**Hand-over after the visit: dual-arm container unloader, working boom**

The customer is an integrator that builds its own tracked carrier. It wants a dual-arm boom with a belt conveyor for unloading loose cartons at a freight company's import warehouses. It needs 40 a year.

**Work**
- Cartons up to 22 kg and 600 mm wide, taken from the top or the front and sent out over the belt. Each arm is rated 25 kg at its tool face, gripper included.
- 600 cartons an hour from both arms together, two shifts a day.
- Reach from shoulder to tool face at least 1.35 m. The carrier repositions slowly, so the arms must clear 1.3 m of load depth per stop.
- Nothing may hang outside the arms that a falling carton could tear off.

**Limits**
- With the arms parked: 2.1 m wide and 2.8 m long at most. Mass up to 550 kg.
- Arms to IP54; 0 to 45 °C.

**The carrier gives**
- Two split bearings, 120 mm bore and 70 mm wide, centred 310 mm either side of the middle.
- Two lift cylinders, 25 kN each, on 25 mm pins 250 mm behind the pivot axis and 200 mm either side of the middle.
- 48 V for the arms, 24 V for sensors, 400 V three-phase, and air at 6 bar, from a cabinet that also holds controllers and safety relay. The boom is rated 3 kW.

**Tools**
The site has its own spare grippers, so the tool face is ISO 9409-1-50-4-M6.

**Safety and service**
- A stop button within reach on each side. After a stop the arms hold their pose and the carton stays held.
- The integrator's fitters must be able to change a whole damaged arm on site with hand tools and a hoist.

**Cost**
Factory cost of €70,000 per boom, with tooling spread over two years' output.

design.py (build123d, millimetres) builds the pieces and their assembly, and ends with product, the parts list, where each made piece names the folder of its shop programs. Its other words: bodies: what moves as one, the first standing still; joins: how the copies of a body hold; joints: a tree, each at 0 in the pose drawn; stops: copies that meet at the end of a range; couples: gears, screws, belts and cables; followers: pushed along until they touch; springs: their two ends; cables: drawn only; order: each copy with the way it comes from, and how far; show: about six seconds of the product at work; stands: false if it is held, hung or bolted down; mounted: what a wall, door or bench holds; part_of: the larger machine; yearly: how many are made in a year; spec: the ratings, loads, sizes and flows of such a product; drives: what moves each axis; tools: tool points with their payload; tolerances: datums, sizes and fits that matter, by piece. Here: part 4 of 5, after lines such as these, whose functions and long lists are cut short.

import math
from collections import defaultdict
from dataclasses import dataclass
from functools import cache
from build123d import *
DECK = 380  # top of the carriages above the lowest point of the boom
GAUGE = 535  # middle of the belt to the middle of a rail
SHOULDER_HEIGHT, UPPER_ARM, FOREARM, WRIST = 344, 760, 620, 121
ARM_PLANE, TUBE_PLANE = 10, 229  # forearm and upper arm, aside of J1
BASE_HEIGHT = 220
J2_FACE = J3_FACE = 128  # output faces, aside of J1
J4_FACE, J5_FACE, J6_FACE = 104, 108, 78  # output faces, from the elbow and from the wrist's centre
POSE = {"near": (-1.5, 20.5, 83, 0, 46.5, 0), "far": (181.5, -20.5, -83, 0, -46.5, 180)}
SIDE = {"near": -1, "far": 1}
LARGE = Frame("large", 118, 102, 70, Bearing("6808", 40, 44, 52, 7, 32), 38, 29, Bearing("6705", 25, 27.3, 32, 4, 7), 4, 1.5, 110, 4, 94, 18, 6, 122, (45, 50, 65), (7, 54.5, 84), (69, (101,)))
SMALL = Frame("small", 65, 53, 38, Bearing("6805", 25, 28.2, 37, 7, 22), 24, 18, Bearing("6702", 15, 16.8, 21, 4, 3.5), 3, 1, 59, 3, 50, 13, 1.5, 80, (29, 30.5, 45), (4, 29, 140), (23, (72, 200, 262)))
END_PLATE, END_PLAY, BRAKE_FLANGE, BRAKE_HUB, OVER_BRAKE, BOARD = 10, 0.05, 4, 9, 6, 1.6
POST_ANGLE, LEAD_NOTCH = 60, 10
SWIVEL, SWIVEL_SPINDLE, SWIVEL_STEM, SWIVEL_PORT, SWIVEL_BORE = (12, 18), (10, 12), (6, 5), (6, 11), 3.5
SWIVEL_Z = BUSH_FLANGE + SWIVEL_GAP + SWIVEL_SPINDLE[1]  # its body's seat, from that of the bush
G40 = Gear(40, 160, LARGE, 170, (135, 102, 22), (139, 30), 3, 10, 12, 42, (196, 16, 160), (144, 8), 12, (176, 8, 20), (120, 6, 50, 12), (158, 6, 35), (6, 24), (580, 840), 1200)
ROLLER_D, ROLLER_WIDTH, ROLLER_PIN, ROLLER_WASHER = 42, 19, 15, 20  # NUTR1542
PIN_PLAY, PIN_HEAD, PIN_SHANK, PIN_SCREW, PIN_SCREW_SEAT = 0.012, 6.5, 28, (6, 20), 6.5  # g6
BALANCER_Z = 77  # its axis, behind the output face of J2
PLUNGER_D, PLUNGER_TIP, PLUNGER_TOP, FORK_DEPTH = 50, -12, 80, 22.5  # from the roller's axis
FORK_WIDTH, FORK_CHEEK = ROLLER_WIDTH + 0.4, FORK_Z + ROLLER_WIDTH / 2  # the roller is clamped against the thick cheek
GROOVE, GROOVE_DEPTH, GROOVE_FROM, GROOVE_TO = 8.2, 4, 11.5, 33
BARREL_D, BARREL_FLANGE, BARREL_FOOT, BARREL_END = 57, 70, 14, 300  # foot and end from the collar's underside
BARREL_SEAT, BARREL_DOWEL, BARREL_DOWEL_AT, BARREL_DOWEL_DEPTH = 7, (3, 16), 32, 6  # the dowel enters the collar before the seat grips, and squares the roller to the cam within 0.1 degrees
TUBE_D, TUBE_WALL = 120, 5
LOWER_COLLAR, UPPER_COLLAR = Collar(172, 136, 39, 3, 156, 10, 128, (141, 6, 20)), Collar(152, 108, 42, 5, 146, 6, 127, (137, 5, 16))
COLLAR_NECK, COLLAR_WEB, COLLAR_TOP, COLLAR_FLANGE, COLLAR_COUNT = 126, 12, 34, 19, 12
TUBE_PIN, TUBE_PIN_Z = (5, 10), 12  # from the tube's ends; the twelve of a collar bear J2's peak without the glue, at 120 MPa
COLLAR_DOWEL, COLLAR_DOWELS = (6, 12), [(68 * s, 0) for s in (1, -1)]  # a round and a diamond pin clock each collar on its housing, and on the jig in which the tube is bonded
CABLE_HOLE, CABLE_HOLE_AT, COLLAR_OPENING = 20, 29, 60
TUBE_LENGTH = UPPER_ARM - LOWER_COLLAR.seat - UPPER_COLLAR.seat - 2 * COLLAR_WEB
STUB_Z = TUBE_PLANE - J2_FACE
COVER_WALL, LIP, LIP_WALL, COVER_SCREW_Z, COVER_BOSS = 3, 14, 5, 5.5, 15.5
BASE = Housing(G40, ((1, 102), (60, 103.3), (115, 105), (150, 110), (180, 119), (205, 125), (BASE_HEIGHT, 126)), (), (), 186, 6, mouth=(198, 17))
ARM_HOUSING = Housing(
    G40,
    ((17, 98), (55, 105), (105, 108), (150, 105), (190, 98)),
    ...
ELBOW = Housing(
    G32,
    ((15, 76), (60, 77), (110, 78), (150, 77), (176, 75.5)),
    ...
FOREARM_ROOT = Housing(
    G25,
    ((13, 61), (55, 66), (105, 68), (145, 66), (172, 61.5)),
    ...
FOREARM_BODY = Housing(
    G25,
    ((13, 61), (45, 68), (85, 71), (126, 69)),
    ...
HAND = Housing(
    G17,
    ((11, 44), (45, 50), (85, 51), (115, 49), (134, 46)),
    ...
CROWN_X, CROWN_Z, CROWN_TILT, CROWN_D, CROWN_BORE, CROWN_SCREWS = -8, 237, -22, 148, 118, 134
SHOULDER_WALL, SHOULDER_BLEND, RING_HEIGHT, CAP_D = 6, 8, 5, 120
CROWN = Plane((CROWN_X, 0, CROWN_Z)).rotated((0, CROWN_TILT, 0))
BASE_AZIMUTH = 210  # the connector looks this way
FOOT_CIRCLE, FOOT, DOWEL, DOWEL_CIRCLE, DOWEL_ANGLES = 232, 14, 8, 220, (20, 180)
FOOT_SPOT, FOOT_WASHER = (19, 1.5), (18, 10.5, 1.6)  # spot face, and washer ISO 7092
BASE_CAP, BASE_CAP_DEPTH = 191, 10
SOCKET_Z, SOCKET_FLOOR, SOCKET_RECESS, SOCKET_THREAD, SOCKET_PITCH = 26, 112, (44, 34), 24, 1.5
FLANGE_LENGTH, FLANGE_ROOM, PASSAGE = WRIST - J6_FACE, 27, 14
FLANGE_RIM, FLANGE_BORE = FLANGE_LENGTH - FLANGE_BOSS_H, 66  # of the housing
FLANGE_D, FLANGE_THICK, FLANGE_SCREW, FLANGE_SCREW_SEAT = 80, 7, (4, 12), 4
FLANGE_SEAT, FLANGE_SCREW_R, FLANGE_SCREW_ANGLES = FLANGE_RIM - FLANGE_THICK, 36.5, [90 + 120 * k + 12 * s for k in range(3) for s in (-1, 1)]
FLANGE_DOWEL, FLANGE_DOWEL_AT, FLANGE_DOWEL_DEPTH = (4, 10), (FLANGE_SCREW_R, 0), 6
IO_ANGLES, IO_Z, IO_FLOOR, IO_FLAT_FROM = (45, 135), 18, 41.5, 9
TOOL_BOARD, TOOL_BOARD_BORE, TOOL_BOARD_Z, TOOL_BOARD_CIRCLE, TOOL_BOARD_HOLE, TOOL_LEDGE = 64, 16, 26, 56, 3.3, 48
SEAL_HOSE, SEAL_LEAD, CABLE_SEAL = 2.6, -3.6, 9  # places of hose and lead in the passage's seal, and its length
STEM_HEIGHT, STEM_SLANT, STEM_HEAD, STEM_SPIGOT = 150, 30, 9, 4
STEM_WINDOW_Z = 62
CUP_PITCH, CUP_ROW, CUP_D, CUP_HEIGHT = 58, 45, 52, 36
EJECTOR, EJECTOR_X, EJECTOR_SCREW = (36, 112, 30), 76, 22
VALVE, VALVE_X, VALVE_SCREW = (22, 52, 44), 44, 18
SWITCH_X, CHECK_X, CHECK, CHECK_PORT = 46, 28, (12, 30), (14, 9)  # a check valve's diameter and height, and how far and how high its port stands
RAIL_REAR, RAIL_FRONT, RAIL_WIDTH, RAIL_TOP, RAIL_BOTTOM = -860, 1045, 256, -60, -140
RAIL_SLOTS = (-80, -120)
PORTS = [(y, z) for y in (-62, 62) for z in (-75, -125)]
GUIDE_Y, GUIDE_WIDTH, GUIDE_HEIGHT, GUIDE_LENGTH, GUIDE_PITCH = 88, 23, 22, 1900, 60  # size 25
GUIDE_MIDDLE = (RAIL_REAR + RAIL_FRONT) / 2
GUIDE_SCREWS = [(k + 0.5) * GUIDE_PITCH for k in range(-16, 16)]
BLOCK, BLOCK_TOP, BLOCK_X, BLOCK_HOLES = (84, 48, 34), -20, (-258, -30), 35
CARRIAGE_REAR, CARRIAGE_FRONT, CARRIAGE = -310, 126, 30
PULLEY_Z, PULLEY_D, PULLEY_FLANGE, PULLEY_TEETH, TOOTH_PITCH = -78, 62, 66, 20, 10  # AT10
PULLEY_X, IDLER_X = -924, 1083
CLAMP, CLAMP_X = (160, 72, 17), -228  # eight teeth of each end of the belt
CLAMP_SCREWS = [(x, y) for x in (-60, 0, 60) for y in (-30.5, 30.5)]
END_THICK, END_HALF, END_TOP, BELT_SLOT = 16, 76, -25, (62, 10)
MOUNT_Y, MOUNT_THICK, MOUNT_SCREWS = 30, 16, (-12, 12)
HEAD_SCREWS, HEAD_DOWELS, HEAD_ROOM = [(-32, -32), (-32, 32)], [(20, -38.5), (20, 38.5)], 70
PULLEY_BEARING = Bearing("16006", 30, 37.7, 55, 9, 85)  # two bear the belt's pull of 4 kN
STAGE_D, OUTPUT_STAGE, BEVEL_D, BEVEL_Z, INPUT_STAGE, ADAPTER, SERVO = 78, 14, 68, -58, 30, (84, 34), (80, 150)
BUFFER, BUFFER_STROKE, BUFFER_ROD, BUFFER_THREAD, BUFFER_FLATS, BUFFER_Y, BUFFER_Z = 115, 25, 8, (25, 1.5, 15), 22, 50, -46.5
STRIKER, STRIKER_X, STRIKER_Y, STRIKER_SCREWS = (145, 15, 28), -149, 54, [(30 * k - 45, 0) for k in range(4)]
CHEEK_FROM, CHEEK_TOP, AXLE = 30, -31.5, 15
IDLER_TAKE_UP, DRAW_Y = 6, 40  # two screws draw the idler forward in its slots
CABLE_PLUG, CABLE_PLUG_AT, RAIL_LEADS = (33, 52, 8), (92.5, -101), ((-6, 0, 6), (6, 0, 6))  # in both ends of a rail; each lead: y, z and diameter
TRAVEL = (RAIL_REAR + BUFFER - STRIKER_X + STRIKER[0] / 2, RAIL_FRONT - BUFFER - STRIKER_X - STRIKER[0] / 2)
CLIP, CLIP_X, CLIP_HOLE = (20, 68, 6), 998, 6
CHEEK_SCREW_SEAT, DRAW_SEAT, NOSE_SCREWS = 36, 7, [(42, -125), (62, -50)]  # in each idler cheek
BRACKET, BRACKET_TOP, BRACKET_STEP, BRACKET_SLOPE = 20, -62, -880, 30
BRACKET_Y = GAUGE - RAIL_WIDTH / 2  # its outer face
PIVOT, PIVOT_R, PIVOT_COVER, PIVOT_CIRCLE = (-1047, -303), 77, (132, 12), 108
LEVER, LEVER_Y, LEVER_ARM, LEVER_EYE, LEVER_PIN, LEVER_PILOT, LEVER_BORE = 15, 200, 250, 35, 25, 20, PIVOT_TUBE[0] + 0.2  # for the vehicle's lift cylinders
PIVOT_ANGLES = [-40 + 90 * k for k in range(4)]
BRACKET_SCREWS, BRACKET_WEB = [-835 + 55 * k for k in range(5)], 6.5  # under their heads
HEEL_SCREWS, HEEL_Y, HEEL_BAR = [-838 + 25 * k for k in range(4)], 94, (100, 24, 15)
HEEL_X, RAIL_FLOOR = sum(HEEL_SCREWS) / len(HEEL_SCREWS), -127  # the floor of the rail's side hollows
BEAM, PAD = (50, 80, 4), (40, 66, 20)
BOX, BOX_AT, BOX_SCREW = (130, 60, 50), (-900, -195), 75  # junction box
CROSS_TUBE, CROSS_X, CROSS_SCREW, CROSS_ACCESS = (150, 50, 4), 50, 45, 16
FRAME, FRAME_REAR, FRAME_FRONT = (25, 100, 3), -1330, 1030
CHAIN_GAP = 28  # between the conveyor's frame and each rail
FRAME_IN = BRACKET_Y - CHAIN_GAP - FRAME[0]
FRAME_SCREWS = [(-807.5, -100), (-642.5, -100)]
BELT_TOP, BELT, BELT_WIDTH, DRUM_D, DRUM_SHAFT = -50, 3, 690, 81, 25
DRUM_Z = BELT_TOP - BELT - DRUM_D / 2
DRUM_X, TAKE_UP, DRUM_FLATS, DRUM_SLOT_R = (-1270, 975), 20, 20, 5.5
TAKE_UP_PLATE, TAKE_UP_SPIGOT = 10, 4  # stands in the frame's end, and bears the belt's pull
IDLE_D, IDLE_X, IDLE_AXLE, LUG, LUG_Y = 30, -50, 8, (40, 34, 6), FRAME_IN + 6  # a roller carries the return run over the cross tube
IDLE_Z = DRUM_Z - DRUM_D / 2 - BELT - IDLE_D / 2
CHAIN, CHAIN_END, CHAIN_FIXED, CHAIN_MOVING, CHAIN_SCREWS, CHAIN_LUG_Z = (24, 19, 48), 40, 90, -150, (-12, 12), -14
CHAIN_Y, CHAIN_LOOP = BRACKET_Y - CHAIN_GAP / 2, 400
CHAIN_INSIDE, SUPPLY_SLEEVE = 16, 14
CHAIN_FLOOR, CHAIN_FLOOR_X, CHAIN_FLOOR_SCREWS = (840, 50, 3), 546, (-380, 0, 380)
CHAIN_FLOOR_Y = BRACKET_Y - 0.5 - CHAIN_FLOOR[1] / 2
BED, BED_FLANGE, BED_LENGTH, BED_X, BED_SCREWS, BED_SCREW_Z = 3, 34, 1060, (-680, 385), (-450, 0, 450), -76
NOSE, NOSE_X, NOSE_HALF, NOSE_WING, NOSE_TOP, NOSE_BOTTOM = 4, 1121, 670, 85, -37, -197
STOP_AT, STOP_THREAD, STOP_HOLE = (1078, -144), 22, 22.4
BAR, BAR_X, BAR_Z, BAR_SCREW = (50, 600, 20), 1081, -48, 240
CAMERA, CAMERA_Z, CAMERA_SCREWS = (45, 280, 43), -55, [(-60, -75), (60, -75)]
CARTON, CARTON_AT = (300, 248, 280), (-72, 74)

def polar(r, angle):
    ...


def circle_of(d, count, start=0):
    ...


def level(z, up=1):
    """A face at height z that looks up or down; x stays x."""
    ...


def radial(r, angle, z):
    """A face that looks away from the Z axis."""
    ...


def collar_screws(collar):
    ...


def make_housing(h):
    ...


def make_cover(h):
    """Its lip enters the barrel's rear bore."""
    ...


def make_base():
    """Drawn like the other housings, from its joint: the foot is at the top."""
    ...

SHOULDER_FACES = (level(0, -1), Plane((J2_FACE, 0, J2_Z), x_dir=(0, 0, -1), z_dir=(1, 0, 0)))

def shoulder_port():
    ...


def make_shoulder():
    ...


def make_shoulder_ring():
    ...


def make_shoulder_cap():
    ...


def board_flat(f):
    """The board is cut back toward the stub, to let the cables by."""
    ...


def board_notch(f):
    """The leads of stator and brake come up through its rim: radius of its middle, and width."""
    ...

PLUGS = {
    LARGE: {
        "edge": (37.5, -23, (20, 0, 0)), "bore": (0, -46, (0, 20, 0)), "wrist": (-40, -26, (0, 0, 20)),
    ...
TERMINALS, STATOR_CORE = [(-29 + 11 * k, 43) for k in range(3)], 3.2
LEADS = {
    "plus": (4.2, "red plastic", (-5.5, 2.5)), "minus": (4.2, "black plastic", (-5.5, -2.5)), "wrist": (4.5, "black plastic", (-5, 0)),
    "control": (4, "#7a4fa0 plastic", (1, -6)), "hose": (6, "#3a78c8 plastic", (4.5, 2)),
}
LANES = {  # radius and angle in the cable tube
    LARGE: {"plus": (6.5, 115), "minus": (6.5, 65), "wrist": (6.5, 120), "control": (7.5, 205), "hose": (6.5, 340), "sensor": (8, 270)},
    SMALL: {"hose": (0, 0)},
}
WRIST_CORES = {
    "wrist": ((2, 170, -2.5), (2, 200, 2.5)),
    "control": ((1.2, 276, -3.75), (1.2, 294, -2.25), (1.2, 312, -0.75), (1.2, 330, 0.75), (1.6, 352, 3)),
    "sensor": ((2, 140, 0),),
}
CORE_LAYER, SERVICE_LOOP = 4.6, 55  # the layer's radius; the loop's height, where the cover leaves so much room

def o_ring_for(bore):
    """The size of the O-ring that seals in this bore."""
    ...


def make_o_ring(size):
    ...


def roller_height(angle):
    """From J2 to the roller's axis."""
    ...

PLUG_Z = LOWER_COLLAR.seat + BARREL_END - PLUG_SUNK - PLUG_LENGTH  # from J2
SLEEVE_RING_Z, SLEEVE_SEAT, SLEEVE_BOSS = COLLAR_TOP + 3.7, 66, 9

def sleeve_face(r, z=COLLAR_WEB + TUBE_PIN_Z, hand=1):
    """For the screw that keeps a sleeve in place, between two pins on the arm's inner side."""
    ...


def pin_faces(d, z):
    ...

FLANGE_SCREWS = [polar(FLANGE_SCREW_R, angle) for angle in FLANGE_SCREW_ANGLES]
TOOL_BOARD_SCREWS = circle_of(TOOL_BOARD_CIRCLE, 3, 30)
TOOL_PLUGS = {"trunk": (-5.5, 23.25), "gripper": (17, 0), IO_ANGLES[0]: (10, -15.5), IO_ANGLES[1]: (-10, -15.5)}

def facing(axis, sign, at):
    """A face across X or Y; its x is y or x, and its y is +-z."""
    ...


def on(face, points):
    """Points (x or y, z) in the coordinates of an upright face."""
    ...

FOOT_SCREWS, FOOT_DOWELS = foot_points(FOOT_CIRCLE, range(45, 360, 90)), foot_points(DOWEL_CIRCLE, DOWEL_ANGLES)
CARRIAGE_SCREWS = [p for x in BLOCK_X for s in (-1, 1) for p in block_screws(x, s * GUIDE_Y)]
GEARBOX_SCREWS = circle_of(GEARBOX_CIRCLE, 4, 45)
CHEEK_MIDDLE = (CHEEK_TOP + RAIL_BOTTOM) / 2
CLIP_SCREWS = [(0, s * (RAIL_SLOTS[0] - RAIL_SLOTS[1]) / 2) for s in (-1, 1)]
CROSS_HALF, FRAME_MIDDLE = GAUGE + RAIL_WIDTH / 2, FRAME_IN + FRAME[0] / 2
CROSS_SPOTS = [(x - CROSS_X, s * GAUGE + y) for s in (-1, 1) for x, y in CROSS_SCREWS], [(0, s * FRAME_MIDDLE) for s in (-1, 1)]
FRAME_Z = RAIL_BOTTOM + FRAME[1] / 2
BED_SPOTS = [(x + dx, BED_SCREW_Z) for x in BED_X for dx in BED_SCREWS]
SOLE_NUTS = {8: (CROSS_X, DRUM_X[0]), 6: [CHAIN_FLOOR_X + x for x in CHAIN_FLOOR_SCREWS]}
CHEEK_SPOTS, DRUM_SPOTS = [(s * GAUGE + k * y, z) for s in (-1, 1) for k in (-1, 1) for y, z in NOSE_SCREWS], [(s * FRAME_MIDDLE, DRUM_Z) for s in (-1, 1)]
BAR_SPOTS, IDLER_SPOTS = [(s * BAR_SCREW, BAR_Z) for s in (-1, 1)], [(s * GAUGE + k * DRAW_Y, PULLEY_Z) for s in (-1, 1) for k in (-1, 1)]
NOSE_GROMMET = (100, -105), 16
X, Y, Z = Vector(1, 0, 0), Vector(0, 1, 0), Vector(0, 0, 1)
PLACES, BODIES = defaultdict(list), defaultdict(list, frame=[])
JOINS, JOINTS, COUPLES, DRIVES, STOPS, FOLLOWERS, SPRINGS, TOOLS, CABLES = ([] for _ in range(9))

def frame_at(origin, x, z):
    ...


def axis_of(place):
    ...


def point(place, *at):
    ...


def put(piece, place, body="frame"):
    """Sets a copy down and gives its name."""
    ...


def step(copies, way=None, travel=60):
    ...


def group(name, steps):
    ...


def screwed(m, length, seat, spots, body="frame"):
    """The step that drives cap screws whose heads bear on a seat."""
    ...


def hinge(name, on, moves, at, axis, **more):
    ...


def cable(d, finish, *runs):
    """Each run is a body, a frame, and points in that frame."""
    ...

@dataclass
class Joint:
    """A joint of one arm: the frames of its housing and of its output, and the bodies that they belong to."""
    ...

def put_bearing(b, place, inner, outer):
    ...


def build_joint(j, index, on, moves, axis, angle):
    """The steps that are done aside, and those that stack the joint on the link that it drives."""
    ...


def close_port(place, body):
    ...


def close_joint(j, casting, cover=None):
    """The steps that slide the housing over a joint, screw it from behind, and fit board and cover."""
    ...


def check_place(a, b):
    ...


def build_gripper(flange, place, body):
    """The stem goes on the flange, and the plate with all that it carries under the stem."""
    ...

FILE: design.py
def build_balancer(j, angle, collar):
    """The cartridge that is pressed into the lower collar; its guide screw keeps the loaded plunger in when the collar is off."""
    line, body = j.place * frame_at((0, 0, BALANCER_Z), Z, X), f"{j.name} plunger"
    up, across, height = axis_of(line), axis_of(j.place), roller_height(angle)
    seat, roller = LOWER_COLLAR.seat, line * Pos(0, 0, height)
    barrel, plunger = put("Spring barrel", line * Pos(0, 0, seat), j.body), put("Plunger", roller, body)
    side = roller * frame_at((FORK_CHEEK - ROLLER_WIDTH, 0, 0), Z, X)
    wheel, pin = put("Track roller", side, body), put("Roller pin", side, body)
    dowel = put("Dowel {}x{}".format(*BARREL_DOWEL), line * Pos(0, -BARREL_DOWEL_AT, seat - BARREL_DOWEL_DEPTH), j.body)
    key = put("Guide screw", line * radial(PLUNGER_D / 2 - GROOVE_DEPTH + 12.5, 0, seat - BARREL_FOOT / 2).location, j.body)
    spring, plug = put("Balancer spring", line * Pos(0, 0, height + PLUNGER_TOP), j.body), put("Spring plug", line * Pos(0, 0, PLUG_Z), j.body)
    JOINS.extend([[barrel, collar, "press"], [dowel, barrel, "press"]])
    reach = seat - BARREL_FOOT / 2 - height
    ends = [round(reach - GROOVE_TO - 0.1, 2), round(reach - GROOVE_FROM + 0.1, 2)]
    JOINTS.append({"name": body, "type": "slide", "on": j.body, "moves": body, "at": list(roller.position), "axis": list(up), "range": ends})
    STOPS.extend({"joint": body, "at": end, "between": [plunger, key]} for end in ends)
    FOLLOWERS.append({"joint": body, "between": [wheel, j.cam], "toward": -1})
    SPRINGS.append({"copy": spring, "from": [body, list(point(roller, 0, 0, PLUNGER_TOP))], "to": [j.body, list(point(line, 0, 0, PLUG_Z))]})
    return [
        group(f"{j.name} fork", [step(plunger), step(wheel, -up), step(pin, -across), screwed(*PIN_SCREW, roller * radial(PLUNGER_D / 2 - PIN_SCREW_SEAT, 0, 0).location, [(0, 0)], body)]),
        group(f"{j.name} cartridge", [step(barrel), step(dowel, -up, 30), step(f"@{j.name} fork", -up, 100), step(key, across, 20)]),
    ], [step(spring, up, BARREL_END), step(plug, up)]


def build_upper_arm(arm, j, angle, low, high):
    """The groups that bond and pin the tube in its collars, on a jig, and the steps that screw each collar to its housing."""
    ends = (("Lower", LOWER_COLLAR, low), ("Upper", UPPER_COLLAR, high))
    tube, along = put("Upper arm tube", low * Pos(0, 0, COLLAR_WEB), j.body), axis_of(low)
    collars, groups, pinned, bolted = [], [], [], []
    for name, collar, place in ends:
        collars.append(put(f"{name} collar", place, j.body))
        cone, ring = put(f"{name} collar sleeve", place, j.body), put(f"O-ring {TUBE_D}", place * Pos(0, 0, SLEEVE_RING_Z), j.body)
        groups.append(group(f"{arm} {name.lower()} sleeve", [step(cone), step(ring, axis_of(place), 20)]))
        away = {"aside": {copy: list(axis_of(place) * 150) for copy in (cone, ring)}}
        faces = [place * face.location for face in pin_faces(collar.socket, COLLAR_WEB + TUBE_PIN_Z)]
        pins = [put("Dowel {}x{}".format(*TUBE_PIN), face * Pos(0, 0, -TUBE_PIN[1] - 0.1), j.body) for face in faces]
        pinned.append([step(pin, axis_of(face), 15) | (away if collar is UPPER_COLLAR else {}) for pin, face in zip(pins, faces)])
        bolted.append([screwed(*collar.screws[1:], place * Pos(0, 0, collar.flange), collar_screws(collar), j.body) | away, screwed(3, 10, place * sleeve_face(SLEEVE_SEAT).location, [(0, 0)], j.body)])
        JOINS.extend([[tube, collars[-1], "glue"], *([pin, collars[-1], "press"] for pin in pins)])  # toughened two-part epoxy
    cartridge, loaded = build_balancer(j, angle, collars[0])
    steps = [step(collars[0]), step(f"@{j.name} cartridge", -along, BARREL_END + 20), *loaded, step(tube, along, BARREL_END + 20), *pinned[0]]
    steps += [step(f"@{arm} lower sleeve", along, TUBE_LENGTH + 20), step(f"@{arm} upper sleeve", along), step(collars[1], along), *pinned[1]]
    return [*cartridge, *groups, group(f"{arm} upper arm", steps)], bolted


def pin_stub(casting, seat, body):
    """The step that presses a collar's two dowels into its housing."""
    pins = [put("{} {}x{}".format(kind, *COLLAR_DOWEL), seat * Pos(x, y, -COLLAR_DOWEL[1] / 2), body) for kind, (x, y) in zip(("Dowel", "Diamond pin"), COLLAR_DOWELS)]
    JOINS.extend([pin, casting, "press"] for pin in pins)
    return step(pins, axis_of(seat), 20)


def into_plug(j, name, aside=0):
    """The last two points of a lead; each of a pair lies a little aside."""
    x, y, out = PLUGS[j.housing.gear.frame][name]
    middle, out = Vector(x, y, j.housing.gear.z_board + BOARD + 4), Vector(out)
    middle += Z.cross(out.normalized()) * aside
    return [tuple(middle + out), tuple(middle)]


def from_bore(j, lead, name, aside=0):
    """Out of the cable tube, and in a bow to a plug."""
    (u, v), z, last = polar(*LANES[j.housing.gear.frame][lead]), j.housing.gear.z_board, into_plug(j, name, aside)
    x, y, top = last[0][0], last[0][1], max(last[0][2] + 3, z + 14)
    return [(j.body, j.inside, [(u, v, z + 3), (u + 0.25 * (x - u), v + 0.25 * (y - v), top - 1), (u + 0.6 * (x - u), v + 0.6 * (y - v), top), *last])]


def through_wrist(j, name, angle, aside):
    """A core's way from its plug, over its service loop and along the hose, round which it winds as the joint turns."""
    z, ((x, y, mouth), (_, _, pin)) = j.housing.gear.z_board, into_plug(j, name)
    top, plug = min(z + SERVICE_LOOP, j.housing.cover[-1][1] - COVER_WALL - 2), Vector(x + aside, y)
    near, far = Vector(*polar(11, angle)), plug.normalized() * max(plug.length, 26)
    loop = [(plug, pin), (plug, mouth), *[(far, top - 9)] * (top - 9 > mouth), ((near + far) / 2, top), (near, top - 9), (near * 0.85, z + 12)]
    lane = lambda share: (*polar(CORE_LAYER, angle + share * j.turn), (1 - share) * (z + 3))
    return [(j.body, j.inside, [*((p.X, p.Y, height) for p, height in loop), *map(lane, (0, 0.2, 0.4))]), (j.driven, j.place, [*map(lane, (0.6, 0.8, 1))])]


def wire_arm(joints, gripper, side):
    """Motor bus, control lead and air hose, from joint to joint through each hollow shaft; the leads of motors, brakes and torque sensors."""
    j1, j2, j3, j4, j5, j6 = joints
    poles = {"plus": 3.6, "minus": -3.6}

    def lane(j, lead):
        return polar(*LANES[j.housing.gear.frame][lead])

    def through(j, lead):
        """From the output's side to the board."""
        g, (x, y) = j.housing.gear, lane(j, lead)
        return [(j.driven, j.place, [(x, y, -12), (x, y, 8)]), (j.body, j.inside, [(x, y, g.z_board - 28), (x, y, g.z_board - 8)])]

    def back(runs):
        return [(body, place, points[::-1]) for body, place, points in runs[::-1]]

    def bore_plug(j, lead):
        name = "bore control" if lead == "control" else "wrist" if j is j3 else "bore"
        return from_bore(j, lead, name, poles.get(lead, 0))

    def rim(j, lead):
        """From beside the motor, past the board's flat, to an edge plug or on to the bore."""
        g, f = j.housing.gear, j.housing.gear.frame
        z, r, flat = g.z_board, f.case / 2, board_flat(f)
        if lead == "hose" and f is SMALL:
            bow, foot = (flat / 2, z + BOARD + SWIVEL_Z + SWIVEL[1]) if j is j6 else (flat / 2 + 3, z + 6)
            arch = [(bow + u, -1 - u / bow, foot + v) for u, v in (polar(bow, angle) for angle in range(0, 181, 45))]
            arch = [(flat + 3, -2, z + 12), *arch] if j is j6 else [*arch, (0, 0, z)]
            return [(j.body, j.inside, [(r + 4.5, -2, z - 12), *arch])]
        if lead == "hose":
            (u, v), y, bow = lane(j, lead), 11, 17
            return [(j.body, j.inside, [(r + 5.5, y, z - 19), (flat + 6, y, z + 1), (flat - 4, y, z + bow - 5), ((flat + u) / 2, (y + v) / 2, z + bow), (u + 2.5, v, z + 8)])]
        last = into_plug(j, "edge control" if lead == "control" else "edge", -poles.get(lead, 0))
        x, y, top = last[0]
        bow = [(x + 11, 0.8 * y, z - 3)] if lead in poles else [(flat + 4.5, y, z + 1), (flat + 2, y, z + 10), (flat + 1, y, top + 2)]
        return [(j.body, j.inside, [(r + 5 + 4 * (lead in poles), 0.6 * y, z - 19), *bow, *last])]

    def between(j, lead):
        """The way inside the link that leads to this joint."""
        y, dz = LEADS[lead][2]
        stub = lambda j, points: [(j.body, j.place, [(x, y, z + dz) for x, z in points])]
        hole = STUB_Z + CABLE_HOLE_AT
        if j is j2:
            return [(j1.driven, Location(), [tuple((point(j1.place, *lane(j1, lead), -110) + point(j2.place, *lane(j2, lead), -110)) / 2)])]
        if j is j3:
            return stub(j2, [(78, 168), (98, 153), (116, hole + 3), (135, hole), (160, hole), (380, hole - 5)]) + stub(j3, [(200, STUB_Z + 8), (115, STUB_Z), (86, STUB_Z + 3)])
        if j is j5:
            return stub(j5, [(row[0], row[1]) for row in FOREARM_BODY.stub[7:2:-1]] + [(72, 74), (48, 90)])
        return stub(j4, [(62, J4_FACE)]) if j is j4 else stub(j6, [(46, J6_FACE)])

    def inlet(lead):
        y, dz = LEADS[lead][2]
        return j1.body, j1.place, [(x, y, BASE_HEIGHT - SOCKET_Z + dz) for x in (SOCKET_FLOOR - 14, 82)]

    hand = lambda x, y: (j6.driven, gripper, [(x - 1, y, STEM_HEIGHT + 2), (x + 2.5, y, STEM_HEIGHT - 10), (x, y, STEM_HEIGHT - 35), (x - 2, y, STEM_WINDOW_Z + 17), (x + 3, y, STEM_WINDOW_Z + 4), (x + 16, y, STEM_WINDOW_Z - 1), (30, y, STEM_WINDOW_Z)])
    flange = lambda y: (j6.driven, j6.output, [(0, y, 4 - FLANGE_ROOM), (0, y, -FLANGE_ROOM - 2), (0, y, 5 - FLANGE_LENGTH)])
    for lead in (*poles, "control"):
        last = into_plug(j1, "edge control" if lead == "control" else "edge", -poles.get(lead, 0))
        cable(*LEADS[lead][:2], inlet(lead), (j1.body, j1.place, [(last[0][0] + 12, 0.8 * last[0][1], last[0][2] + 9), *last]))
        cable(*LEADS[lead][:2], *back(bore_plug(j1, lead)), *back(through(j1, lead)), *between(j2, lead), *through(j2, lead), *bore_plug(j2, lead))
        cable(*LEADS[lead][:2], *back(rim(j2, lead)), *between(j3, lead), *rim(j3, lead))
    for lead in ("wrist", "control"):
        cable(*LEADS[lead][:2], *back(bore_plug(j3, lead)), *back(through(j3, lead)), *between(j4, lead), *rim(j4, lead))
        for a, b in ((j4, j5), (j5, j6)):
            for d, angle, aside in WRIST_CORES[lead]:
                past = (a.driven, a.place, [(*polar(radius, angle + a.turn), z) for radius, z in ((8, -8), (12, -20), (12, -40))])  # the swivel
                onward = [(body, place * Pos(0, aside), points) for body, place, points in between(b, lead) + rim(b, lead)]
                cable(d, LEADS[lead][1], *through_wrist(a, "bore control" if lead == "control" else "bore", angle, aside), past, *onward)
    mouth, (x, y) = BOARD + 9 - TOOL_BOARD_Z, TOOL_PLUGS["trunk"]
    # in the flange the leads have 60 mm of slack, for the tool flange to be lifted and unplugged; they are drawn without it
    for d, angle, aside in WRIST_CORES["control"]:
        cable(d, LEADS["control"][1], *through_wrist(j6, "bore control", angle, aside), (j6.driven, j6.output, [(2 - aside, 0.35 * y, -5), (x - aside, 0.8 * y, -7), (x - aside, y, mouth)]))
    for a in IO_ANGLES:
        x, y = TOOL_PLUGS[a]
        cable(4, "grey rubber", (j6.driven, j6.output, [(x, y, mouth), (*polar(23, -a), mouth + 4), (*polar(29, -a), 2 - IO_Z), (*polar(IO_FLOOR - 7, -a), -IO_Z)]))
    hose, lead, (x, y) = side * SEAL_HOSE, side * SEAL_LEAD, TOOL_PLUGS["gripper"]
    valve = lambda y: (j6.driven, gripper, [(VALVE_X - 2, y, VALVE[2] + 10), (VALVE_X, y, VALVE[2])])
    cable(4, "black rubber", (j6.driven, j6.output, [(x, y, mouth), (x - 4, lead / 2, mouth + 7), (3, lead, mouth + 4)]), flange(lead), hand(0, -lead), valve(-lead))
    runs = [inlet("hose"), (j1.body, j1.place, [(30, 4, BASE_HEIGHT - SOCKET_Z), (*lane(j1, "hose"), G40.z_board + 8)]), *back(through(j1, "hose")), *between(j2, "hose"), *through(j2, "hose"), *back(rim(j2, "hose"))]
    runs += [*between(j3, "hose"), *rim(j3, "hose"), *back(through(j3, "hose"))]
    for j in (j4, j5, j6):  # from swivel to swivel, each length of hose keeps to one link
        ports = [[(0, 0, end + way * out) for out in (4, -SWIVEL_PORT[1])] for end, way in ((-SWIVEL_SPINDLE[1], -1), (SWIVEL[1], 1))]
        feed, outlet = (ports[1][1:], ports[0]) if j is j6 else ports
        cable(*LEADS["hose"][:2], *runs, *between(j, "hose"), *rim(j, "hose"), (j.body, j.swivel, feed))
        runs = [(j.driven, j.swivel, outlet[::-1])]
    cable(*LEADS["hose"][:2], *runs, (j6.driven, j6.place, [(0, 0, 8), (0, 0, -2)]), flange(hose), hand(0, -hose), valve(-hose))
    cable(6, "black rubber", (j6.driven, gripper, [(VALVE_X + VALVE[0] / 2, 0, 14), (EJECTOR_X - EJECTOR[0] / 2, 0, 14)]))
    cable(6, "black rubber", (j6.driven, gripper, [(VALVE_X - VALVE[0] / 2, 20, 18), (18, 29, 18), (-18, 30, 18), (-42, 20, 16), (EJECTOR[0] / 2 - EJECTOR_X, 14, 14)]))
    for a in (-1, 1):
        for b in (-1, 1):
            reach, z = CHECK_PORT
            outlet = [(VALVE_X - 7, b * VALVE[1] / 2, z)] if a > 0 else [(VALVE_X - VALVE[0] / 2, b * 21, z), (10, b * 29, z)]
            cable(4, "black rubber", (j6.driven, gripper, outlet), (j6.driven, gripper * check_place(a, b), [(reach, 0, z), (reach - 8, 0, z)]))  # blow-off
            cable(3.5, "black rubber", (j6.driven, gripper, [(a * SWITCH_X, b * (CUP_ROW - 9), 28), *[(-20, 30 * b, 28), (20, 31 * b, 28)] * (a < 0), (VALVE_X + a * 5, b * VALVE[1] / 2, 28)]))

    for j in joints:
        g, f = j.housing.gear, j.housing.gear.frame
        (d, r, angle), notch, z = f.lead, board_notch(f)[0], g.z_board
        at = lambda radius, height, aside=0: tuple(point(Rot(0, 0, angle), radius, aside, height))
        start = [at(f.stator / 2 - 1.5, g.z_plate - LEAD_NOTCH + d / 2), at(r, g.z_plate + 1), at(r, g.z_brake + BRAKE_FLANGE)]
        if f is LARGE:
            cable(d, "orange plastic", (j.body, j.inside, [*start, at(notch, z - 4, 1.5)]))
            for (x, y), (u, v) in zip(TERMINALS, circle_of(d - STATOR_CORE, 3, 80)):
                bow = [(Vector(at(notch + u, 0, 1.5 + v)) * (1 - share) + Vector(x, y) * share, z + rise) for share, rise in ((0, -4), (0, 11), (0.45, 20), (0.9, 13), (1, 7))]
                cable(STATOR_CORE, "orange plastic", (j.body, j.inside, [(p.X, p.Y, height) for p, height in bow]))
        else:
            last = into_plug(j, "motor")
            bow = [at(notch, z - 2, 1.5), at(notch - 4, last[0][2] - 6, 1.5), tuple((Vector(at(notch - 5, last[0][2] + 6)) + Vector(last[0])) / 2)]
            cable(d, "orange plastic", (j.body, j.inside, [*start, *bow, *last]))
        aside = 1.5 - (d + 3) / 2
        cable(2.5, "red rubber", (j.body, j.inside, [at(f.brake_d / 2, g.z_brake + 8, 2 * aside), at(notch + 1, z - 5, aside), at(notch + 1, z + 7, aside), *into_plug(j, "brake")]))
        gauge = lambda turn: [(*polar(radius, turn), height) for radius, height in ((g.slot[0] / 2, 0.5), (g.slot[0] / 2 - 8, -4), (15, -6))]
        if f is LARGE:
            (u, v), turn = lane(j, "sensor"), LANES[f]["sensor"][1]
            cable(3, "grey rubber", (j.driven, j.place, [*gauge(turn), (u, v, -1), (u, v, 14)]), (j.body, j.inside, [(u, v, z - 20)]), *from_bore(j, "sensor", "sensor"))
        else:
            d, turn, aside = WRIST_CORES["sensor"][0]
            cable(d, "grey rubber", (j.driven, j.place, gauge(turn + j.turn)), *back(through_wrist(j, "sensor", turn, aside)))


def build_arm(arm, deck):
    """Gives the steps that build one arm aside, as the group of that name, and those that fit its gripper."""
    q, body = POSE[arm], [f"{arm} {part}" for part in ("carriage", "shoulder", "upper arm", "elbow", "forearm", "hand", "flange")]
    link = [deck, deck * Rot(0, 0, q[0])]
    link.append(link[1] * Pos(0, 0, SHOULDER_HEIGHT) * Rot(0, q[1], 0))
    link.append(link[2] * Pos(0, -ARM_PLANE, UPPER_ARM) * Rot(0, q[2], 0))
    link.append(link[3] * Pos(0, 0, FOREARM) * Rot(0, 0, q[3]))
    link.append(link[4] * Rot(0, q[4], 0))
    link.append(link[5] * Pos(0, 0, WRIST) * Rot(0, 0, q[5]))

    base, shoulder = deck * frame_at((0, 0, BASE_HEIGHT), polar(1, BASE_AZIMUTH), -Z), link[1] * frame_at((0, 0, BASE_HEIGHT), -Y, Z)
    lower, elbow = link[2] * frame_at((0, -J2_FACE, 0), Z, -Y), link[2] * frame_at((0, -J3_FACE, UPPER_ARM), -Z, -Y)
    root, forearm = link[3] * frame_at((0, 0, J4_FACE), -Y, -Z), link[4] * frame_at((0, -J5_FACE, 0), -Z, -Y)
    hand, flange = link[5] * frame_at((0, 0, J6_FACE), -Y, -Z), link[6] * Pos(0, 0, -FLANGE_LENGTH)
    gripper = link[6] * Rot(0, STEM_SLANT + 180, 0) * Pos(0, 0, -STEM_HEIGHT)
    joints = j1, j2, j3, j4, j5, j6 = [
        Joint(f"{arm} J1", BASE, base, body[0], shoulder * SHOULDER_FACES[0].location, body[1], "Base torque sensor"),
        Joint(f"{arm} J2", ARM_HOUSING, lower, body[2], shoulder * SHOULDER_FACES[1].location, body[1], "Shoulder torque sensor"),
        Joint(f"{arm} J3", ELBOW, elbow, body[2], root * FOREARM_ROOT.stub_face.location, body[3], "Elbow torque sensor"),
        Joint(f"{arm} J4", FOREARM_ROOT, root, body[3], forearm * FOREARM_BODY.stub_face.location, body[4], "Forearm torque sensor"),
        Joint(f"{arm} J5", FOREARM_BODY, forearm, body[4], hand * HAND.stub_face.location, body[5], "Wrist torque sensor"),
        Joint(f"{arm} J6", HAND, hand, body[5], flange * level(0, -1).location, body[6], "Flange torque sensor"),
    ]
    steps, stack = [], []
    for k, j in enumerate(joints):
        plane = Plane(link[k + 1])
        aside, stacked = build_joint(j, k, body[k], body[k + 1], plane.z_dir if k in (0, 3, 5) else plane.y_dir, q[k])
        steps += aside
        stack.append(stacked)

    # from the tool flange to the elbow
    housing, tool = put("Flange housing", flange, body[6]), put("Tool flange", flange, body[6])
    dowel = put("Dowel {}x{}".format(*FLANGE_DOWEL), flange * Pos(*FLANGE_DOWEL_AT, FLANGE_SEAT - FLANGE_DOWEL_DEPTH), body[6])
    sockets = [flange * radial(IO_FLOOR, a, IO_Z).location for a in IO_ANGLES]
    outer = [step(housing), step(dowel, axis_of(flange), 20), *(step(put("Tool socket", place, body[6]), axis_of(place), 20) for place in sockets)]
    side = math.copysign(1, (j6.output.inverse() * j6.place * Pos(1, 1)).position.Y)  # of the hose in the flange
    seal, board = put("Cable seal", j6.output * Pos(0, 0, -FLANGE_ROOM - CABLE_SEAL - 1) * Rot(0, 0, 90 - 90 * side), body[6]), j6.output * Pos(0, 0, -TOOL_BOARD_Z)
    JOINS.extend([[seal, tool, "press"], [dowel, housing, "press"]])
    fitted = [step(seal, axis_of(flange), 25), step(put("Tool board", board, body[6]), axis_of(board), 30), screwed(3, 8, board * Pos(0, 0, BOARD), TOOL_BOARD_SCREWS, body[6])]
    steps.append(group(f"{arm} tool flange", [step(tool), *fitted]))
    outer += stack[5] + close_joint(j6, put("Hand housing", hand, body[5]), "Hand cover")
    outer += [step(f"@{arm} tool flange", axis_of(flange), 40), screwed(*FLANGE_SCREW, flange * Pos(0, 0, FLANGE_RIM - FLANGE_SCREW_SEAT), FLANGE_SCREWS, body[6])]
    outer += stack[4] + close_joint(j5, put("Forearm", forearm, body[4]), "Wrist cover")
    outer += stack[3] + close_joint(j4, put("Forearm root", root, body[3]), "Forearm root cover")
    castings = put("Upper arm housing", lower, body[2]), put("Elbow housing", elbow, body[2])
    low, high = (place * h.stub_face.location * Pos(0, 0, -h.outlet.recess) for place, h in ((lower, ARM_HOUSING), (elbow, ELBOW)))
    outer += stack[2] + close_joint(j3, castings[1], "Elbow cover") + [pin_stub(castings[1], high, body[2])]
    steps.append(group(f"{arm} forearm", outer))

    # the upper arm's tube with its collars; then from the shoulder to the base, and up the upper arm
    aside, bolted = build_upper_arm(arm, j2, q[1], low, high)
    steps += aside
    foot = base * Pos(0, 0, BASE_HEIGHT - BASE_CAP_DEPTH)
    steps.append(group(f"{arm} base cap", [step(put("Base cap", foot, body[0])), step(put(f"O-ring {o_ring_for(BASE_CAP)}", foot * Pos(0, 0, BASE_CAP_DEPTH / 2), body[0]), -axis_of(foot), 20)]))
    crown, socket = shoulder * CROWN.location, base * radial(SOCKET_FLOOR, 0, BASE_HEIGHT - SOCKET_Z).location
    inner = [step(put("Shoulder", shoulder, body[1])), *stack[0], *close_joint(j1, put("Base", base, body[0])), step(put("Base connector", socket, body[0]), axis_of(socket))]
    inner += [step(f"@{arm} base cap", axis_of(foot), 30)] + stack[1] + close_joint(j2, castings[0], "Upper arm cover") + [pin_stub(castings[0], low, body[2])]
    inner += [step(put(piece, crown, body[1]), axis_of(crown), 20) for piece in ("Shoulder gasket", "Shoulder cap", "Shoulder ring")]
    inner += [step([put("Ring screw", crown * Pos(x, y, RING_HEIGHT), body[1]) for x, y in circle_of(CROWN_SCREWS, 3)], axis_of(crown), 20)]
    inner += [close_port(shoulder * shoulder_port().face.location, body[1]), step(f"@{arm} upper arm", axis_of(low), 80), *bolted[0], step(f"@{arm} forearm", axis_of(low)), *bolted[1]]
    steps.append(group(f"{arm} arm", inner))

    wire_arm(joints, gripper, side)
    return steps, build_gripper(flange, gripper, body[6])

def build_rail(arm):
    """A rail with its guides, carriage and belt drive."""
    s, carriage = SIDE[arm], f"{arm} carriage"
    deck = Pos(0, s * GAUGE, DECK)
    end, drive = deck * frame_at((RAIL_REAR, 0, 0), -Y, -X), deck * frame_at((PULLEY_X, -s * MOUNT_Y, PULLEY_Z), X, s * Y)
    inner = deck * frame_at((sum(BRACKET_SCREWS) / len(BRACKET_SCREWS), -s * (RAIL_WIDTH / 2 - 4.3), 0), X, -s * Y)
    rail = put(f"{arm.capitalize()} side rail", deck)
    steps = [step(rail), step([put("Slot nut bar", Pos(0, 0, z) * inner) for z in RAIL_SLOTS], -X, 280), step(put("Heel bar", deck * Pos(HEEL_X, -s * HEEL_Y, RAIL_FLOOR)), -X, 130)]
    for x, way in ((RAIL_REAR + 1, -X), (RAIL_FRONT - CABLE_PLUG[2] - 1, X)):
        plug = put("Cable plug", deck * frame_at((x, -s * CABLE_PLUG_AT[0], CABLE_PLUG_AT[1]), s * Y, X))
        JOINS.append([plug, rail, "glue"])  # the hollow holds it on three sides only, so it is set in with sealant
        steps.append(step(plug, way, 20))
    blocks = []
    for y in (-GUIDE_Y, GUIDE_Y):
        blocks += [put("Guide block", deck * Pos(x, y, RAIL_TOP), carriage) for x in BLOCK_X]
        steps.append(step([put("Guide rail", deck * Pos(GUIDE_MIDDLE, y, RAIL_TOP)), *blocks[-2:]], Z))
        seat, covered = deck * Pos(GUIDE_MIDDLE, y, RAIL_TOP + GUIDE_HEIGHT - 9), [x for x in GUIDE_SCREWS if any(abs(GUIDE_MIDDLE + x - at) < BLOCK[0] / 2 + 5 for at in BLOCK_X)]
        steps.append(screwed(6, 25, seat, [(x, 0) for x in GUIDE_SCREWS if x not in covered]))
        steps.append(screwed(6, 25, seat, [(x, 0) for x in covered]) | {"aside": {block: [2 * GUIDE_PITCH, 0, 0] for block in blocks[-2:]}})
    clip = deck * frame_at((CLIP_X, s * RAIL_WIDTH / 2, sum(RAIL_SLOTS) / 2), X, s * Y)
    steps += [step(put("Slot clamp", clip), s * Y), screwed(5, 25, clip * Pos(0, 0, CLIP[2]), CLIP_SCREWS)]

    buffers = [[put("Shock absorber", deck * frame_at((x, y, BUFFER_Z), Y, way * X)) for y in (-BUFFER_Y, BUFFER_Y)] for x, way in ((RAIL_REAR, 1), (RAIL_FRONT, -1))]
    mount = [(s * (MOUNT_Y + MOUNT_THICK / 2), -PULLEY_Z - z) for z in MOUNT_SCREWS]
    mount_plate = put("Gearbox plate", drive)
    head = [step(put("Rail end plate", end)), step(mount_plate, -X), screwed(8, 20, end * level(8.5, -1).location, mount), step(buffers[0], X)]
    steps += [group(f"{arm} head", head), step(f"@{arm} head", -X), screwed(8, 25, end * Pos(0, 0, END_THICK - 8.5), PORTS)]
    line = drive * frame_at((-STAGE_D / 2 - 0.5, 0, BEVEL_Z), Z, -X)
    shaft, pulley = put("Gearbox shaft", drive, f"{arm} pulley"), put("Drive pulley", drive * Pos(0, 0, MOUNT_Y), f"{arm} pulley")
    gearmotor = [put("Gearbox output stage", drive), put("Gearbox bevel housing", drive), put("Gearbox input stage", line)]
    gearmotor += [put("Motor adapter", line * Pos(0, 0, INPUT_STAGE)), put("Rail servo motor", line * Pos(0, 0, INPUT_STAGE + ADAPTER[1]))]
    bearings = [put_bearing(PULLEY_BEARING, drive * Pos(0, 0, z), f"{arm} pulley", "frame") for z in (-PULLEY_BEARING.width, 2 * MOUNT_Y)]
    pins = [put("Dowel 4x20", drive * Pos(x, y, -10)) for x, y in HEAD_DOWELS]
    JOINS.extend([*([rings[0], pulley, "press"] for rings in bearings), *([pin, mount_plate, "press"] for pin in pins)])
    steps += [step([*gearmotor, shaft], -s * Y, 90), screwed(6, 20, drive * Pos(0, 0, -6.5), GEARBOX_SCREWS), step(pins, s * Y, 20)]
    steps += [group(f"{arm} pulley", [step(pulley), step(bearings[0], -s * Y, 20), step(bearings[1], s * Y, 20)]), step(f"@{arm} pulley", s * Y, 70)]

    cheeks = [put(f"{hand} idler cheek", deck * frame_at((IDLER_X, k * CHEEK_FROM, CHEEK_MIDDLE), k * X, -k * Y)) for hand, k in (("Right", -1), ("Left", 1))]
    centre = deck * frame_at((IDLER_X, 0, PULLEY_Z), X, Y)
    idler = [put("Idler axle", centre), put("Idler pulley", centre, f"{arm} idler")]
    steps += [group(f"{arm} idler", [step(cheeks[0]), step(idler, Y), step(cheeks[1], Y), step(buffers[1], -X)]), step(f"@{arm} idler", X)]
    front = lambda depth: deck * facing("x", 1, NOSE_X - depth).location
    steps.append(screwed(8, 60, front(CHEEK_SCREW_SEAT), PORTS))

    under = deck * Pos(CLAMP_X, 0, -CARRIAGE - CLAMP[2])
    toothed, belt, clamp = put("Clamp plate", under, carriage), put("Rail belt", deck * Pos(0, 0, PULLEY_Z)), put("Belt clamp", under * Rot(180, 0, 0), carriage)
    plate = put("Near carriage plate" if s < 0 else "Far carriage plate", deck, carriage)
    dowels = [put("Dowel 8x20", deck * Pos(x, y, -12), carriage) for x, y in FOOT_DOWELS]
    JOINS.extend([dowel, plate, "press"] for dowel in dowels)
    strikers = [deck * Pos(STRIKER_X, y) * level(-CARRIAGE, -1).location for y in (-STRIKER_Y, STRIKER_Y)]
    fitted = [screwed(6, 35, place * Pos(0, 0, STRIKER[2] - 7), STRIKER_SCREWS, carriage) for place in strikers]
    strikers = [put("Striker", place, carriage) for place in strikers]
    steps += [group(carriage, [step(plate), step(strikers, -Z), *fitted, step(dowels, Z, 20)])]
    steps += [step(toothed, Z), step(belt) | {"in_place": "threaded"}, step(clamp, Z), step(f"@{carriage}", Z), screwed(6, 20, deck * Pos(0, 0, -7), CARRIAGE_SCREWS, carriage)]
    steps += [screwed(6, 45, deck * Pos(CLAMP_X, 0, -9), CLAMP_SCREWS, carriage), step(put("Pulley housing", drive), s * Y, 100), screwed(5, 20, drive * level(5.5 - MOUNT_THICK, -1).location, HEAD_SCREWS)]
    steps.append(screwed(6, 45, front(DRAW_SEAT), [(k * DRAW_Y, PULLEY_Z) for k in (-1, 1)]))  # they tension the belt
    link, lug = deck * frame_at((CHAIN_MOVING, -s * (RAIL_WIDTH + CHAIN_GAP) / 2, RAIL_BOTTOM + 2 * CHAIN[2]), s * X, Z), facing("y", -s, -s * (RAIL_WIDTH / 2 + 4))
    steps += [step(put("Energy chain", link, carriage), -s * Y), screwed(4, 12, deck * lug.location, on(lug, [(CHAIN_MOVING + x, CHAIN_LUG_Z) for x in CHAIN_SCREWS]), carriage)]

    name = f"{arm} rail"
    JOINTS.append({"name": name, "type": "slide", "on": "frame", "moves": carriage, "at": list(point(deck, BLOCK_X[1], GUIDE_Y, BLOCK_TOP - 20)), "axis": list(X), "range": list(TRAVEL)})
    STOPS.extend([{"joint": name, "at": TRAVEL[0], "between": [strikers[0], buffers[0][0]]}, {"joint": name, "at": TRAVEL[1], "between": [strikers[0], buffers[1][0]]}])
    hinge(f"{arm} pulley", "frame", f"{arm} pulley", point(deck, PULLEY_X, 0, PULLEY_Z), Y)
    hinge(f"{arm} idler", "frame", f"{arm} idler", centre.position, Y)
    COUPLES.append({"follows": f"{arm} pulley", "drive": name, "between": [pulley, clamp], "belt": belt, "ratio": 360 / (PULLEY_TEETH * TOOTH_PITCH)})
    COUPLES.append({"follows": f"{arm} idler", "drive": f"{arm} pulley", "between": [pulley, idler[1]], "belt": belt})
    # 2.4 N m through 10:1 at 90 %, on a pitch radius of 31.8, pull 680 N; 3000 rpm make 1 m/s
    DRIVES.append({"joint": name, "by": [gearmotor[-1], shaft], "rated": 680, "peak": 2000, "speed": 1000, "brake": True})
    return deck, group(name, steps)


def build_conveyor():
    wheels = [frame_at((DRUM_X[0], 0, DECK + DRUM_Z), -Z, Y), frame_at((DRUM_X[1], 0, DECK + DRUM_Z), X, Y)]
    motor = [put("Drum motor shaft", wheels[0]), put("Drum motor shell", wheels[0], "drum")]
    idler = [put("Return drum shaft", wheels[1]), put("Return drum", wheels[1], "return drum")]
    belt = put("Conveyor belt", Pos(0, 0, DECK + DRUM_Z))
    steps = []
    for arm, s in SIDE.items():
        tube, wall, sole = put(f"{arm.capitalize()} conveyor frame", Pos(0, s * FRAME_MIDDLE, DECK)), facing("y", -s, s * FRAME_IN), Pos(0, s * FRAME_MIDDLE, DECK) * level(RAIL_BOTTOM, -1).location
        nuts = [put("Rivet nut M6", Pos(0, 0, DECK) * wall.location * Pos(spot)) for spot in on(wall, BED_SPOTS)], [put(f"Rivet nut M{m}", sole * Pos(x, 0)) for m, spots in SOLE_NUTS.items() for x in spots]
        JOINS.extend([nut, tube, "crimp"] for nut in nuts[0] + nuts[1])
        floor = put("Chain floor", frame_at((CHAIN_FLOOR_X, s * CHAIN_FLOOR_Y, DECK + RAIL_BOTTOM), s * X, Z))
        fitted = screwed(6, 16, sole * Pos(0, 0, CHAIN_FLOOR[2]), [(x, 0) for x in SOLE_NUTS[6]])
        steps.append(group(f"{arm} frame", [step(tube), step(nuts[0], -s * Y, 20), step(nuts[1], -Z, 25), step(floor, -Z), fitted]))
    steps += [step("@near frame"), step([put("Slider bed", Pos(x, 0, DECK + BELT_TOP - BELT)) for x in BED_X], Y), step("@far frame", Y)]
    for s in (-1, 1):
        face = facing("y", -s, s * (FRAME_IN - BED))
        steps.append(screwed(6, 16, Pos(0, 0, DECK) * face.location, on(face, BED_SPOTS)))
    steps += [step(motor, -X, 120), screwed(8, 40, level(DECK + DRUM_Z - DRUM_FLATS / 2 - 40, -1).location, [(DRUM_X[0], s * FRAME_MIDDLE) for s in (-1, 1)])]  # their tips bear on the flats
    steps += [step(idler, X, 120), step([put("Take-up plate", frame_at((FRAME_FRONT, y, DECK + FRAME_Z), Z, -X)) for y, _ in DRUM_SPOTS], X)]
    hinge("conveyor", "frame", "drum", wheels[0].position, -Y)
    hinge("return drum", "frame", "return drum", wheels[1].position, -Y)
    COUPLES.append({"follows": "return drum", "drive": "conveyor", "between": [motor[1], idler[1]], "belt": belt})
    DRIVES.append({"joint": "conveyor", "by": motor, "rated": 8, "peak": 16, "speed": 700, "brake": False})
    return group("conveyor", steps), belt


def build_nose():
    deck, front = Pos(0, 0, DECK), facing("x", 1, NOSE_X + NOSE)
    back = facing("x", -1, NOSE_X)
    nose, grommet = put("Nose", deck), put("Grommet", deck * frame_at((NOSE_X + NOSE, *NOSE_GROMMET[0]), Y, X))
    JOINS.append([grommet, nose, "press"])  # it snaps in by a second lip
    steps = [step(nose), step(grommet, X, 20), step(put("Camera", deck * Pos(NOSE_X + NOSE, 0, CAMERA_Z)), X), screwed(5, 12, deck * back.location, on(back, CAMERA_SCREWS))]
    steps += [step([put("Bar spacer", deck * frame_at((BAR_X, y, z), Y, X)) for y, z in BAR_SPOTS], -X), step(put("Nose bar", deck * Pos(BAR_X, 0, BAR_Z)), -X)]
    steps.append(screwed(6, 60, deck * front.location, BAR_SPOTS))
    for s in (-1, 1):
        wing = deck * frame_at((STOP_AT[0], s * (NOSE_HALF + NOSE), STOP_AT[1]), X, s * Y)
        steps += [step(put("Stop button", wing), s * Y), step(put("Stop button nut", wing * Pos(0, 0, -NOSE - 5)), -s * Y)]
    return [group("nose", steps), step("@nose", X, 120), screwed(6, 16, deck * front.location, CHEEK_SPOTS)]


def wire_boom(s):
    """From the junction box on one side to the arm, the rail's motor and the stop button, and to the drum motor or the camera."""
    run = lambda points: ("frame", Pos(0, 0, DECK), [(x, s * y, z) for x, y, z in points])
    (x, z), y = BOX_AT, BRACKET_Y - BRACKET - BOX[2] / 2
    motor = PULLEY_X - STAGE_D / 2 - 0.5 - INPUT_STAGE - ADAPTER[1] - SERVO[1], GAUGE - MOUNT_Y + BEVEL_Z
    rear, hollow = x - BOX[0] / 2, GAUGE - CABLE_PLUG_AT[0]
    along = lambda k: [(x, hollow + RAIL_LEADS[k][0], CABLE_PLUG_AT[1] + s * RAIL_LEADS[k][1]) for x in (RAIL_FRONT + 8, RAIL_FRONT - 20, 0, RAIL_REAR + 20, RAIL_REAR - 4)]
    for d, finish, dz in ((9, "orange rubber", -15), (6, "green rubber", 15)):
        cable(d, finish, run([(rear, y - 8, z + dz), (rear - 150, y - 8, z + dz), (motor[0] - 30 - dz, y + 10, z + dz + 15), (motor[0] - 65 - dz, motor[1] - 15, PULLEY_Z - 50), (motor[0] - 30, motor[1], PULLEY_Z + dz), (motor[0], motor[1], PULLEY_Z + dz)]))
    ledge, heel = BRACKET_Y - BRACKET + 4, PIVOT[0] - PIVOT_R  # along the top of the bracket, round its rear end, and back to the box
    behind = [(RAIL_REAR - 35, hollow - 14, -126), (x - 30, ledge + 8, -133), (x - 70, ledge, -135), (heel + 5, ledge, -135), (heel - 22, ledge, -145), (heel - 20, y + 6, -170), (heel + 20, y + 6, z + 5), (rear, y + 6, z + 5)]
    cable(6, "black rubber", run([(STOP_AT[0], NOSE_HALF + NOSE - 34, STOP_AT[1]), (STOP_AT[0], GAUGE + END_HALF + 8, -150), (STOP_AT[0], GAUGE - END_HALF, -152), (STOP_AT[0] + 8, hollow - 14, -125), *along(0), *behind]))
    if s > 0:
        (u, v), _ = NOSE_GROMMET
        lead = [(NOSE_X + NOSE + 8, u, CAMERA_Z - 35), (NOSE_X + NOSE + 10, u, v + 4), (NOSE_X + NOSE + 2, u, v), (NOSE_X - 4, u, v), (NOSE_X - 25, u + 25, v), (NOSE_X - 35, 300, v - 8), (NOSE_X - 40, hollow - 20, v - 2)]
        cable(6, "green rubber", run(lead + along(1) + [(a, b + 7, c) for a, b, c in behind]))
    else:
        out = FRAME_IN + FRAME[0] - 0.5
        cable(7, "grey rubber", run([(DRUM_X[0], out, DRUM_Z), (DRUM_X[0], out + 20, DRUM_Z - 6), (DRUM_X[0] + 5, out + 20, -150), (DRUM_X[0] + 60, y - 10, z - 10), (rear - 60, y - 12, z), (rear, y - 12, z)]))

    # The arm's cores and hose run in a sleeve to the chain's fixed end, and from its moving end to the base. The chain between its ends is drawn as a cable
    carriage, deck = "near carriage" if s < 0 else "far carriage", Pos(0, s * GAUGE, DECK)
    (_, height, r), gap, front = CHAIN, s * (CHAIN_Y - GAUGE), x + BOX[0] / 2
    low, high, fixed, moving = RAIL_BOTTOM + height / 2, RAIL_BOTTOM + height / 2 + 2 * r, CHAIN_FIXED + CHAIN_END / 2, CHAIN_MOVING + CHAIN_END / 2
    under = RAIL_BOTTOM - SUPPLY_SLEEVE / 2 - 2
    cable(SUPPLY_SLEEVE, "black rubber", run([(front, y, z), (front + 60, y, z), (front + 180, y + 8, under - 8), (front + 260, y + 4, under), (-320, FRAME_MIDDLE, under), (-200, CHAIN_Y - 3, under), (-110, CHAIN_Y, low + 2), (fixed, CHAIN_Y, low + 4)]))
    loop = [(CHAIN_LOOP + u, CHAIN_Y, low + r + v) for u, v in (polar(r, angle) for angle in range(-90, 91, 45))]
    cable(height, "black plastic", run([(fixed, CHAIN_Y, low), (CHAIN_LOOP - 40, CHAIN_Y, low), *loop, (CHAIN_LOOP - 40, CHAIN_Y, high)]), (carriage, deck, [(moving + 40, gap, high), (moving, gap, high)]))
    socket = [(*polar(radius, BASE_AZIMUTH), SOCKET_Z) for radius in (150, SOCKET_FLOOR + 9)]
    across = [(-235, 85, 10), (-215, 0, 9), (-185, -65, 17)] if s < 0 else [(-175, -110, 24)]
    cable(SUPPLY_SLEEVE, "black rubber", (carriage, deck, [(moving, gap, high), (moving - 55, gap, high), (moving - 95, gap, -8), (moving - 90 - 15 * (s < 0), 0.93 * gap, 14), *across, *socket]))


def build_boom():
    deck, steps = Pos(0, 0, DECK), []
    tube = put("Pivot tube", deck * Pos(PIVOT[0], 0, PIVOT[1]))
    for arm, s in SIDE.items():
        bracket = put(f"{arm.capitalize()} boom bracket", deck * frame_at((0, s * BRACKET_Y + BRACKET * (s < 0), 0), X, -Y))
        beam, seat = (put(piece, deck * Pos(0, s * (BRACKET_Y + BEAM[0] / 2), RAIL_BOTTOM - BEAM[1] / 2)) for piece in ("Boom beam", f"{arm.capitalize()} rail seat"))
        pad = put("Rail pad", deck * frame_at((RAIL_REAR - PAD[2], s * (BRACKET_Y + BEAM[0] + PAD[0] / 2), RAIL_BOTTOM - PAD[1] / 2), Y, X))
        JOINS.extend([[beam, bracket, "weld"], [seat, bracket, "weld"], [pad, beam, "weld"], [tube, bracket, "weld"]])  # MIG fillets; 8 mm all round the tube, for 4.1 kN m
        steps.append(group(f"{arm} bracket", [step(bracket), step(seat, s * Y), step(beam, s * Y), step(pad, s * Y)]))
    levers = {s: put("Lift lever", deck * frame_at((PIVOT[0], s * LEVER_Y + LEVER / 2, PIVOT[1]), X, -Y)) for s in (-1, 1)}
    JOINS.extend([lever, tube, "weld"] for lever in levers.values())
    steps += [step(tube), *(step(lever, s * Y, 220) for s, lever in levers.items()), *(step(f"@{arm} bracket", s * Y) for arm, s in SIDE.items())]
    decks = {}
    for arm, s in SIDE.items():
        cos, sin = polar(1, PIVOT_ANGLES[0])
        cover, face = deck * frame_at((PIVOT[0], s * BRACKET_Y, PIVOT[1]), (cos, 0, sin), s * Y), facing("y", -s, s * (BRACKET_Y - BRACKET))
        box = deck * face.location * Pos(*on(face, [BOX_AT])[0])
        steps += [step(put("Pivot cover", cover), s * Y), screwed(8, 16, cover * Pos(0, 0, PIVOT_COVER[1] - 8), circle_of(PIVOT_CIRCLE, 4))]
        steps += [step(put("Junction box", box), -s * Y), screwed(6, 16, box * Pos(0, 0, 4), [(k * BOX_SCREW, 0) for k in (-1, 1)])]
        decks[arm], rail = build_rail(arm)
        steps += [rail, step(f"@{arm} rail", s * Y, 120), screwed(8, 16, deck * face.offset(BRACKET_WEB - BRACKET).location, on(face, [(x, z) for x in BRACKET_SCREWS for z in RAIL_SLOTS]))]
        steps.append(screwed(10, 110, deck * Pos(0, s * (GAUGE - HEEL_Y)) * level(RAIL_BOTTOM - BEAM[1], -1).location, [(x, 0) for x in HEEL_SCREWS]))
        wire_boom(s)
    under = deck * Pos(CROSS_X, 0) * level(RAIL_BOTTOM - CROSS_TUBE[2], -1).location
    cross, axis = put("Cross tube", deck * Pos(CROSS_X, 0, RAIL_BOTTOM - CROSS_TUBE[1] / 2)), deck * frame_at((IDLE_X, 0, IDLE_Z), X, -Y)
    lugs, roller = [put("Roller lug", axis * Pos(0, 0, z)) for z in (LUG_Y, -LUG_Y - LUG[2])], [put("Carrying roller axle", axis), put("Carrying roller", axis, "carrying roller")]
    JOINS.extend([lug, cross, "weld"] for lug in lugs)
    hinge("carrying roller", "frame", "carrying roller", axis.position, Y)
    fitted = [step(cross), step(lugs, -X), step(roller, Z)]
    for s in (-1, 1):
        end = deck * Pos(CHAIN_FIXED, s * CHAIN_Y, RAIL_BOTTOM)
        fitted += [step(put("Chain anchor", end), Z), screwed(4, 8, end * Pos(0, 0, 2.5), [(x, 0) for x in CHAIN_SCREWS])]
    steps += [group("cross tube", fitted), step("@cross tube", -Z), screwed(8, 16, under, CROSS_SPOTS[0]) | {"travel": 80}]
    conveyor, belt = build_conveyor()
    steps += [conveyor, step("@conveyor", Z, 160), screwed(8, 20, under, CROSS_SPOTS[1]) | {"travel": 80}]
    for s in (-1, 1):
        face = facing("y", -s, s * (BRACKET_Y - CHAIN_GAP - FRAME[2]))
        steps.append(step([put("Frame shim pack", deck * frame_at((x, s * (BRACKET_Y - CHAIN_GAP), z), Z, s * Y)) for x, z in FRAME_SCREWS], Z, 90))
        steps.append(screwed(8, 25, deck * face.location, on(face, FRAME_SCREWS)) | {"travel": 60})
    steps.append(step(belt) | {"in_place": "wound"})  # it is drawn round the drums and spliced on the machine
    steps += [screwed(8, 80, deck * facing("x", 1, FRAME_FRONT + TAKE_UP_PLATE).location, DRUM_SPOTS), *build_nose()]  # they tension it
    for arm, place in decks.items():
        aside, gripper = build_arm(arm, place)
        steps += [*aside, step(f"@{arm} arm", Z, 100)]
        for x, y in FOOT_SCREWS:
            for piece, z in (("Foot washer", FOOT), ("Screw M10x35", FOOT + FOOT_WASHER[2])):
                steps.append(step(put(piece, place * Pos(x, y, z), f"{arm} carriage")) | {"path": [[0, 0, 40], [3 * x, 3 * y, 0]]})
        steps += gripper
    carton = deck * Pos(*CARTON_AT, BELT_TOP)
    JOINTS.append({"name": "carton", "type": "slide", "on": "frame", "moves": "carton", "at": list(carton.position), "axis": list(-X), "range": [0, 1000], "loose": True})
    steps.append(step(put("Carton", carton, "carton"), Z, 100))
    return steps


ORDER = build_boom()


def copies(piece, shape):
    return [place * shape for place in PLACES[piece]]


if __name__ == "__main__":
    assembly = Compound(children=[
        *copies("Base", make_base()),  # Base
        *copies("Shoulder", make_shoulder()),  # Shoulder
        *copies("Shoulder cap", make_shoulder_cap()),  # Shoulder cap
        *copies("Shoulder ring", make_shoulder_ring()),  # Shoulder ring
        *copies("Upper arm housing", make_housing(ARM_HOUSING)),  # Upper arm housing
        *copies("Upper arm cover", make_cover(ARM_HOUSING)),  # Upper arm cover
        *copies("Elbow housing", make_housing(ELBOW)),  # Elbow housing
        *copies("Elbow cover", make_cover(ELBOW)),  # Elbow cover
        *copies("Forearm root", make_housing(FOREARM_ROOT)),  # Forearm root
        *copies("Forearm root cover", make_cover(FOREARM_ROOT)),  # Forearm root cover
        *copies("Forearm", make_housing(FOREARM_BODY)),  # Forearm
        *copies("Wrist cover", make_cover(FOREARM_BODY)),  # Wrist cover
        *copies("Hand housing", make_housing(HAND)),  # Hand housing
        *copies("Hand cover", make_cover(HAND)),  # Hand cover
        *copies("O-ring 79", make_o_ring(79)),  # O-ring 79
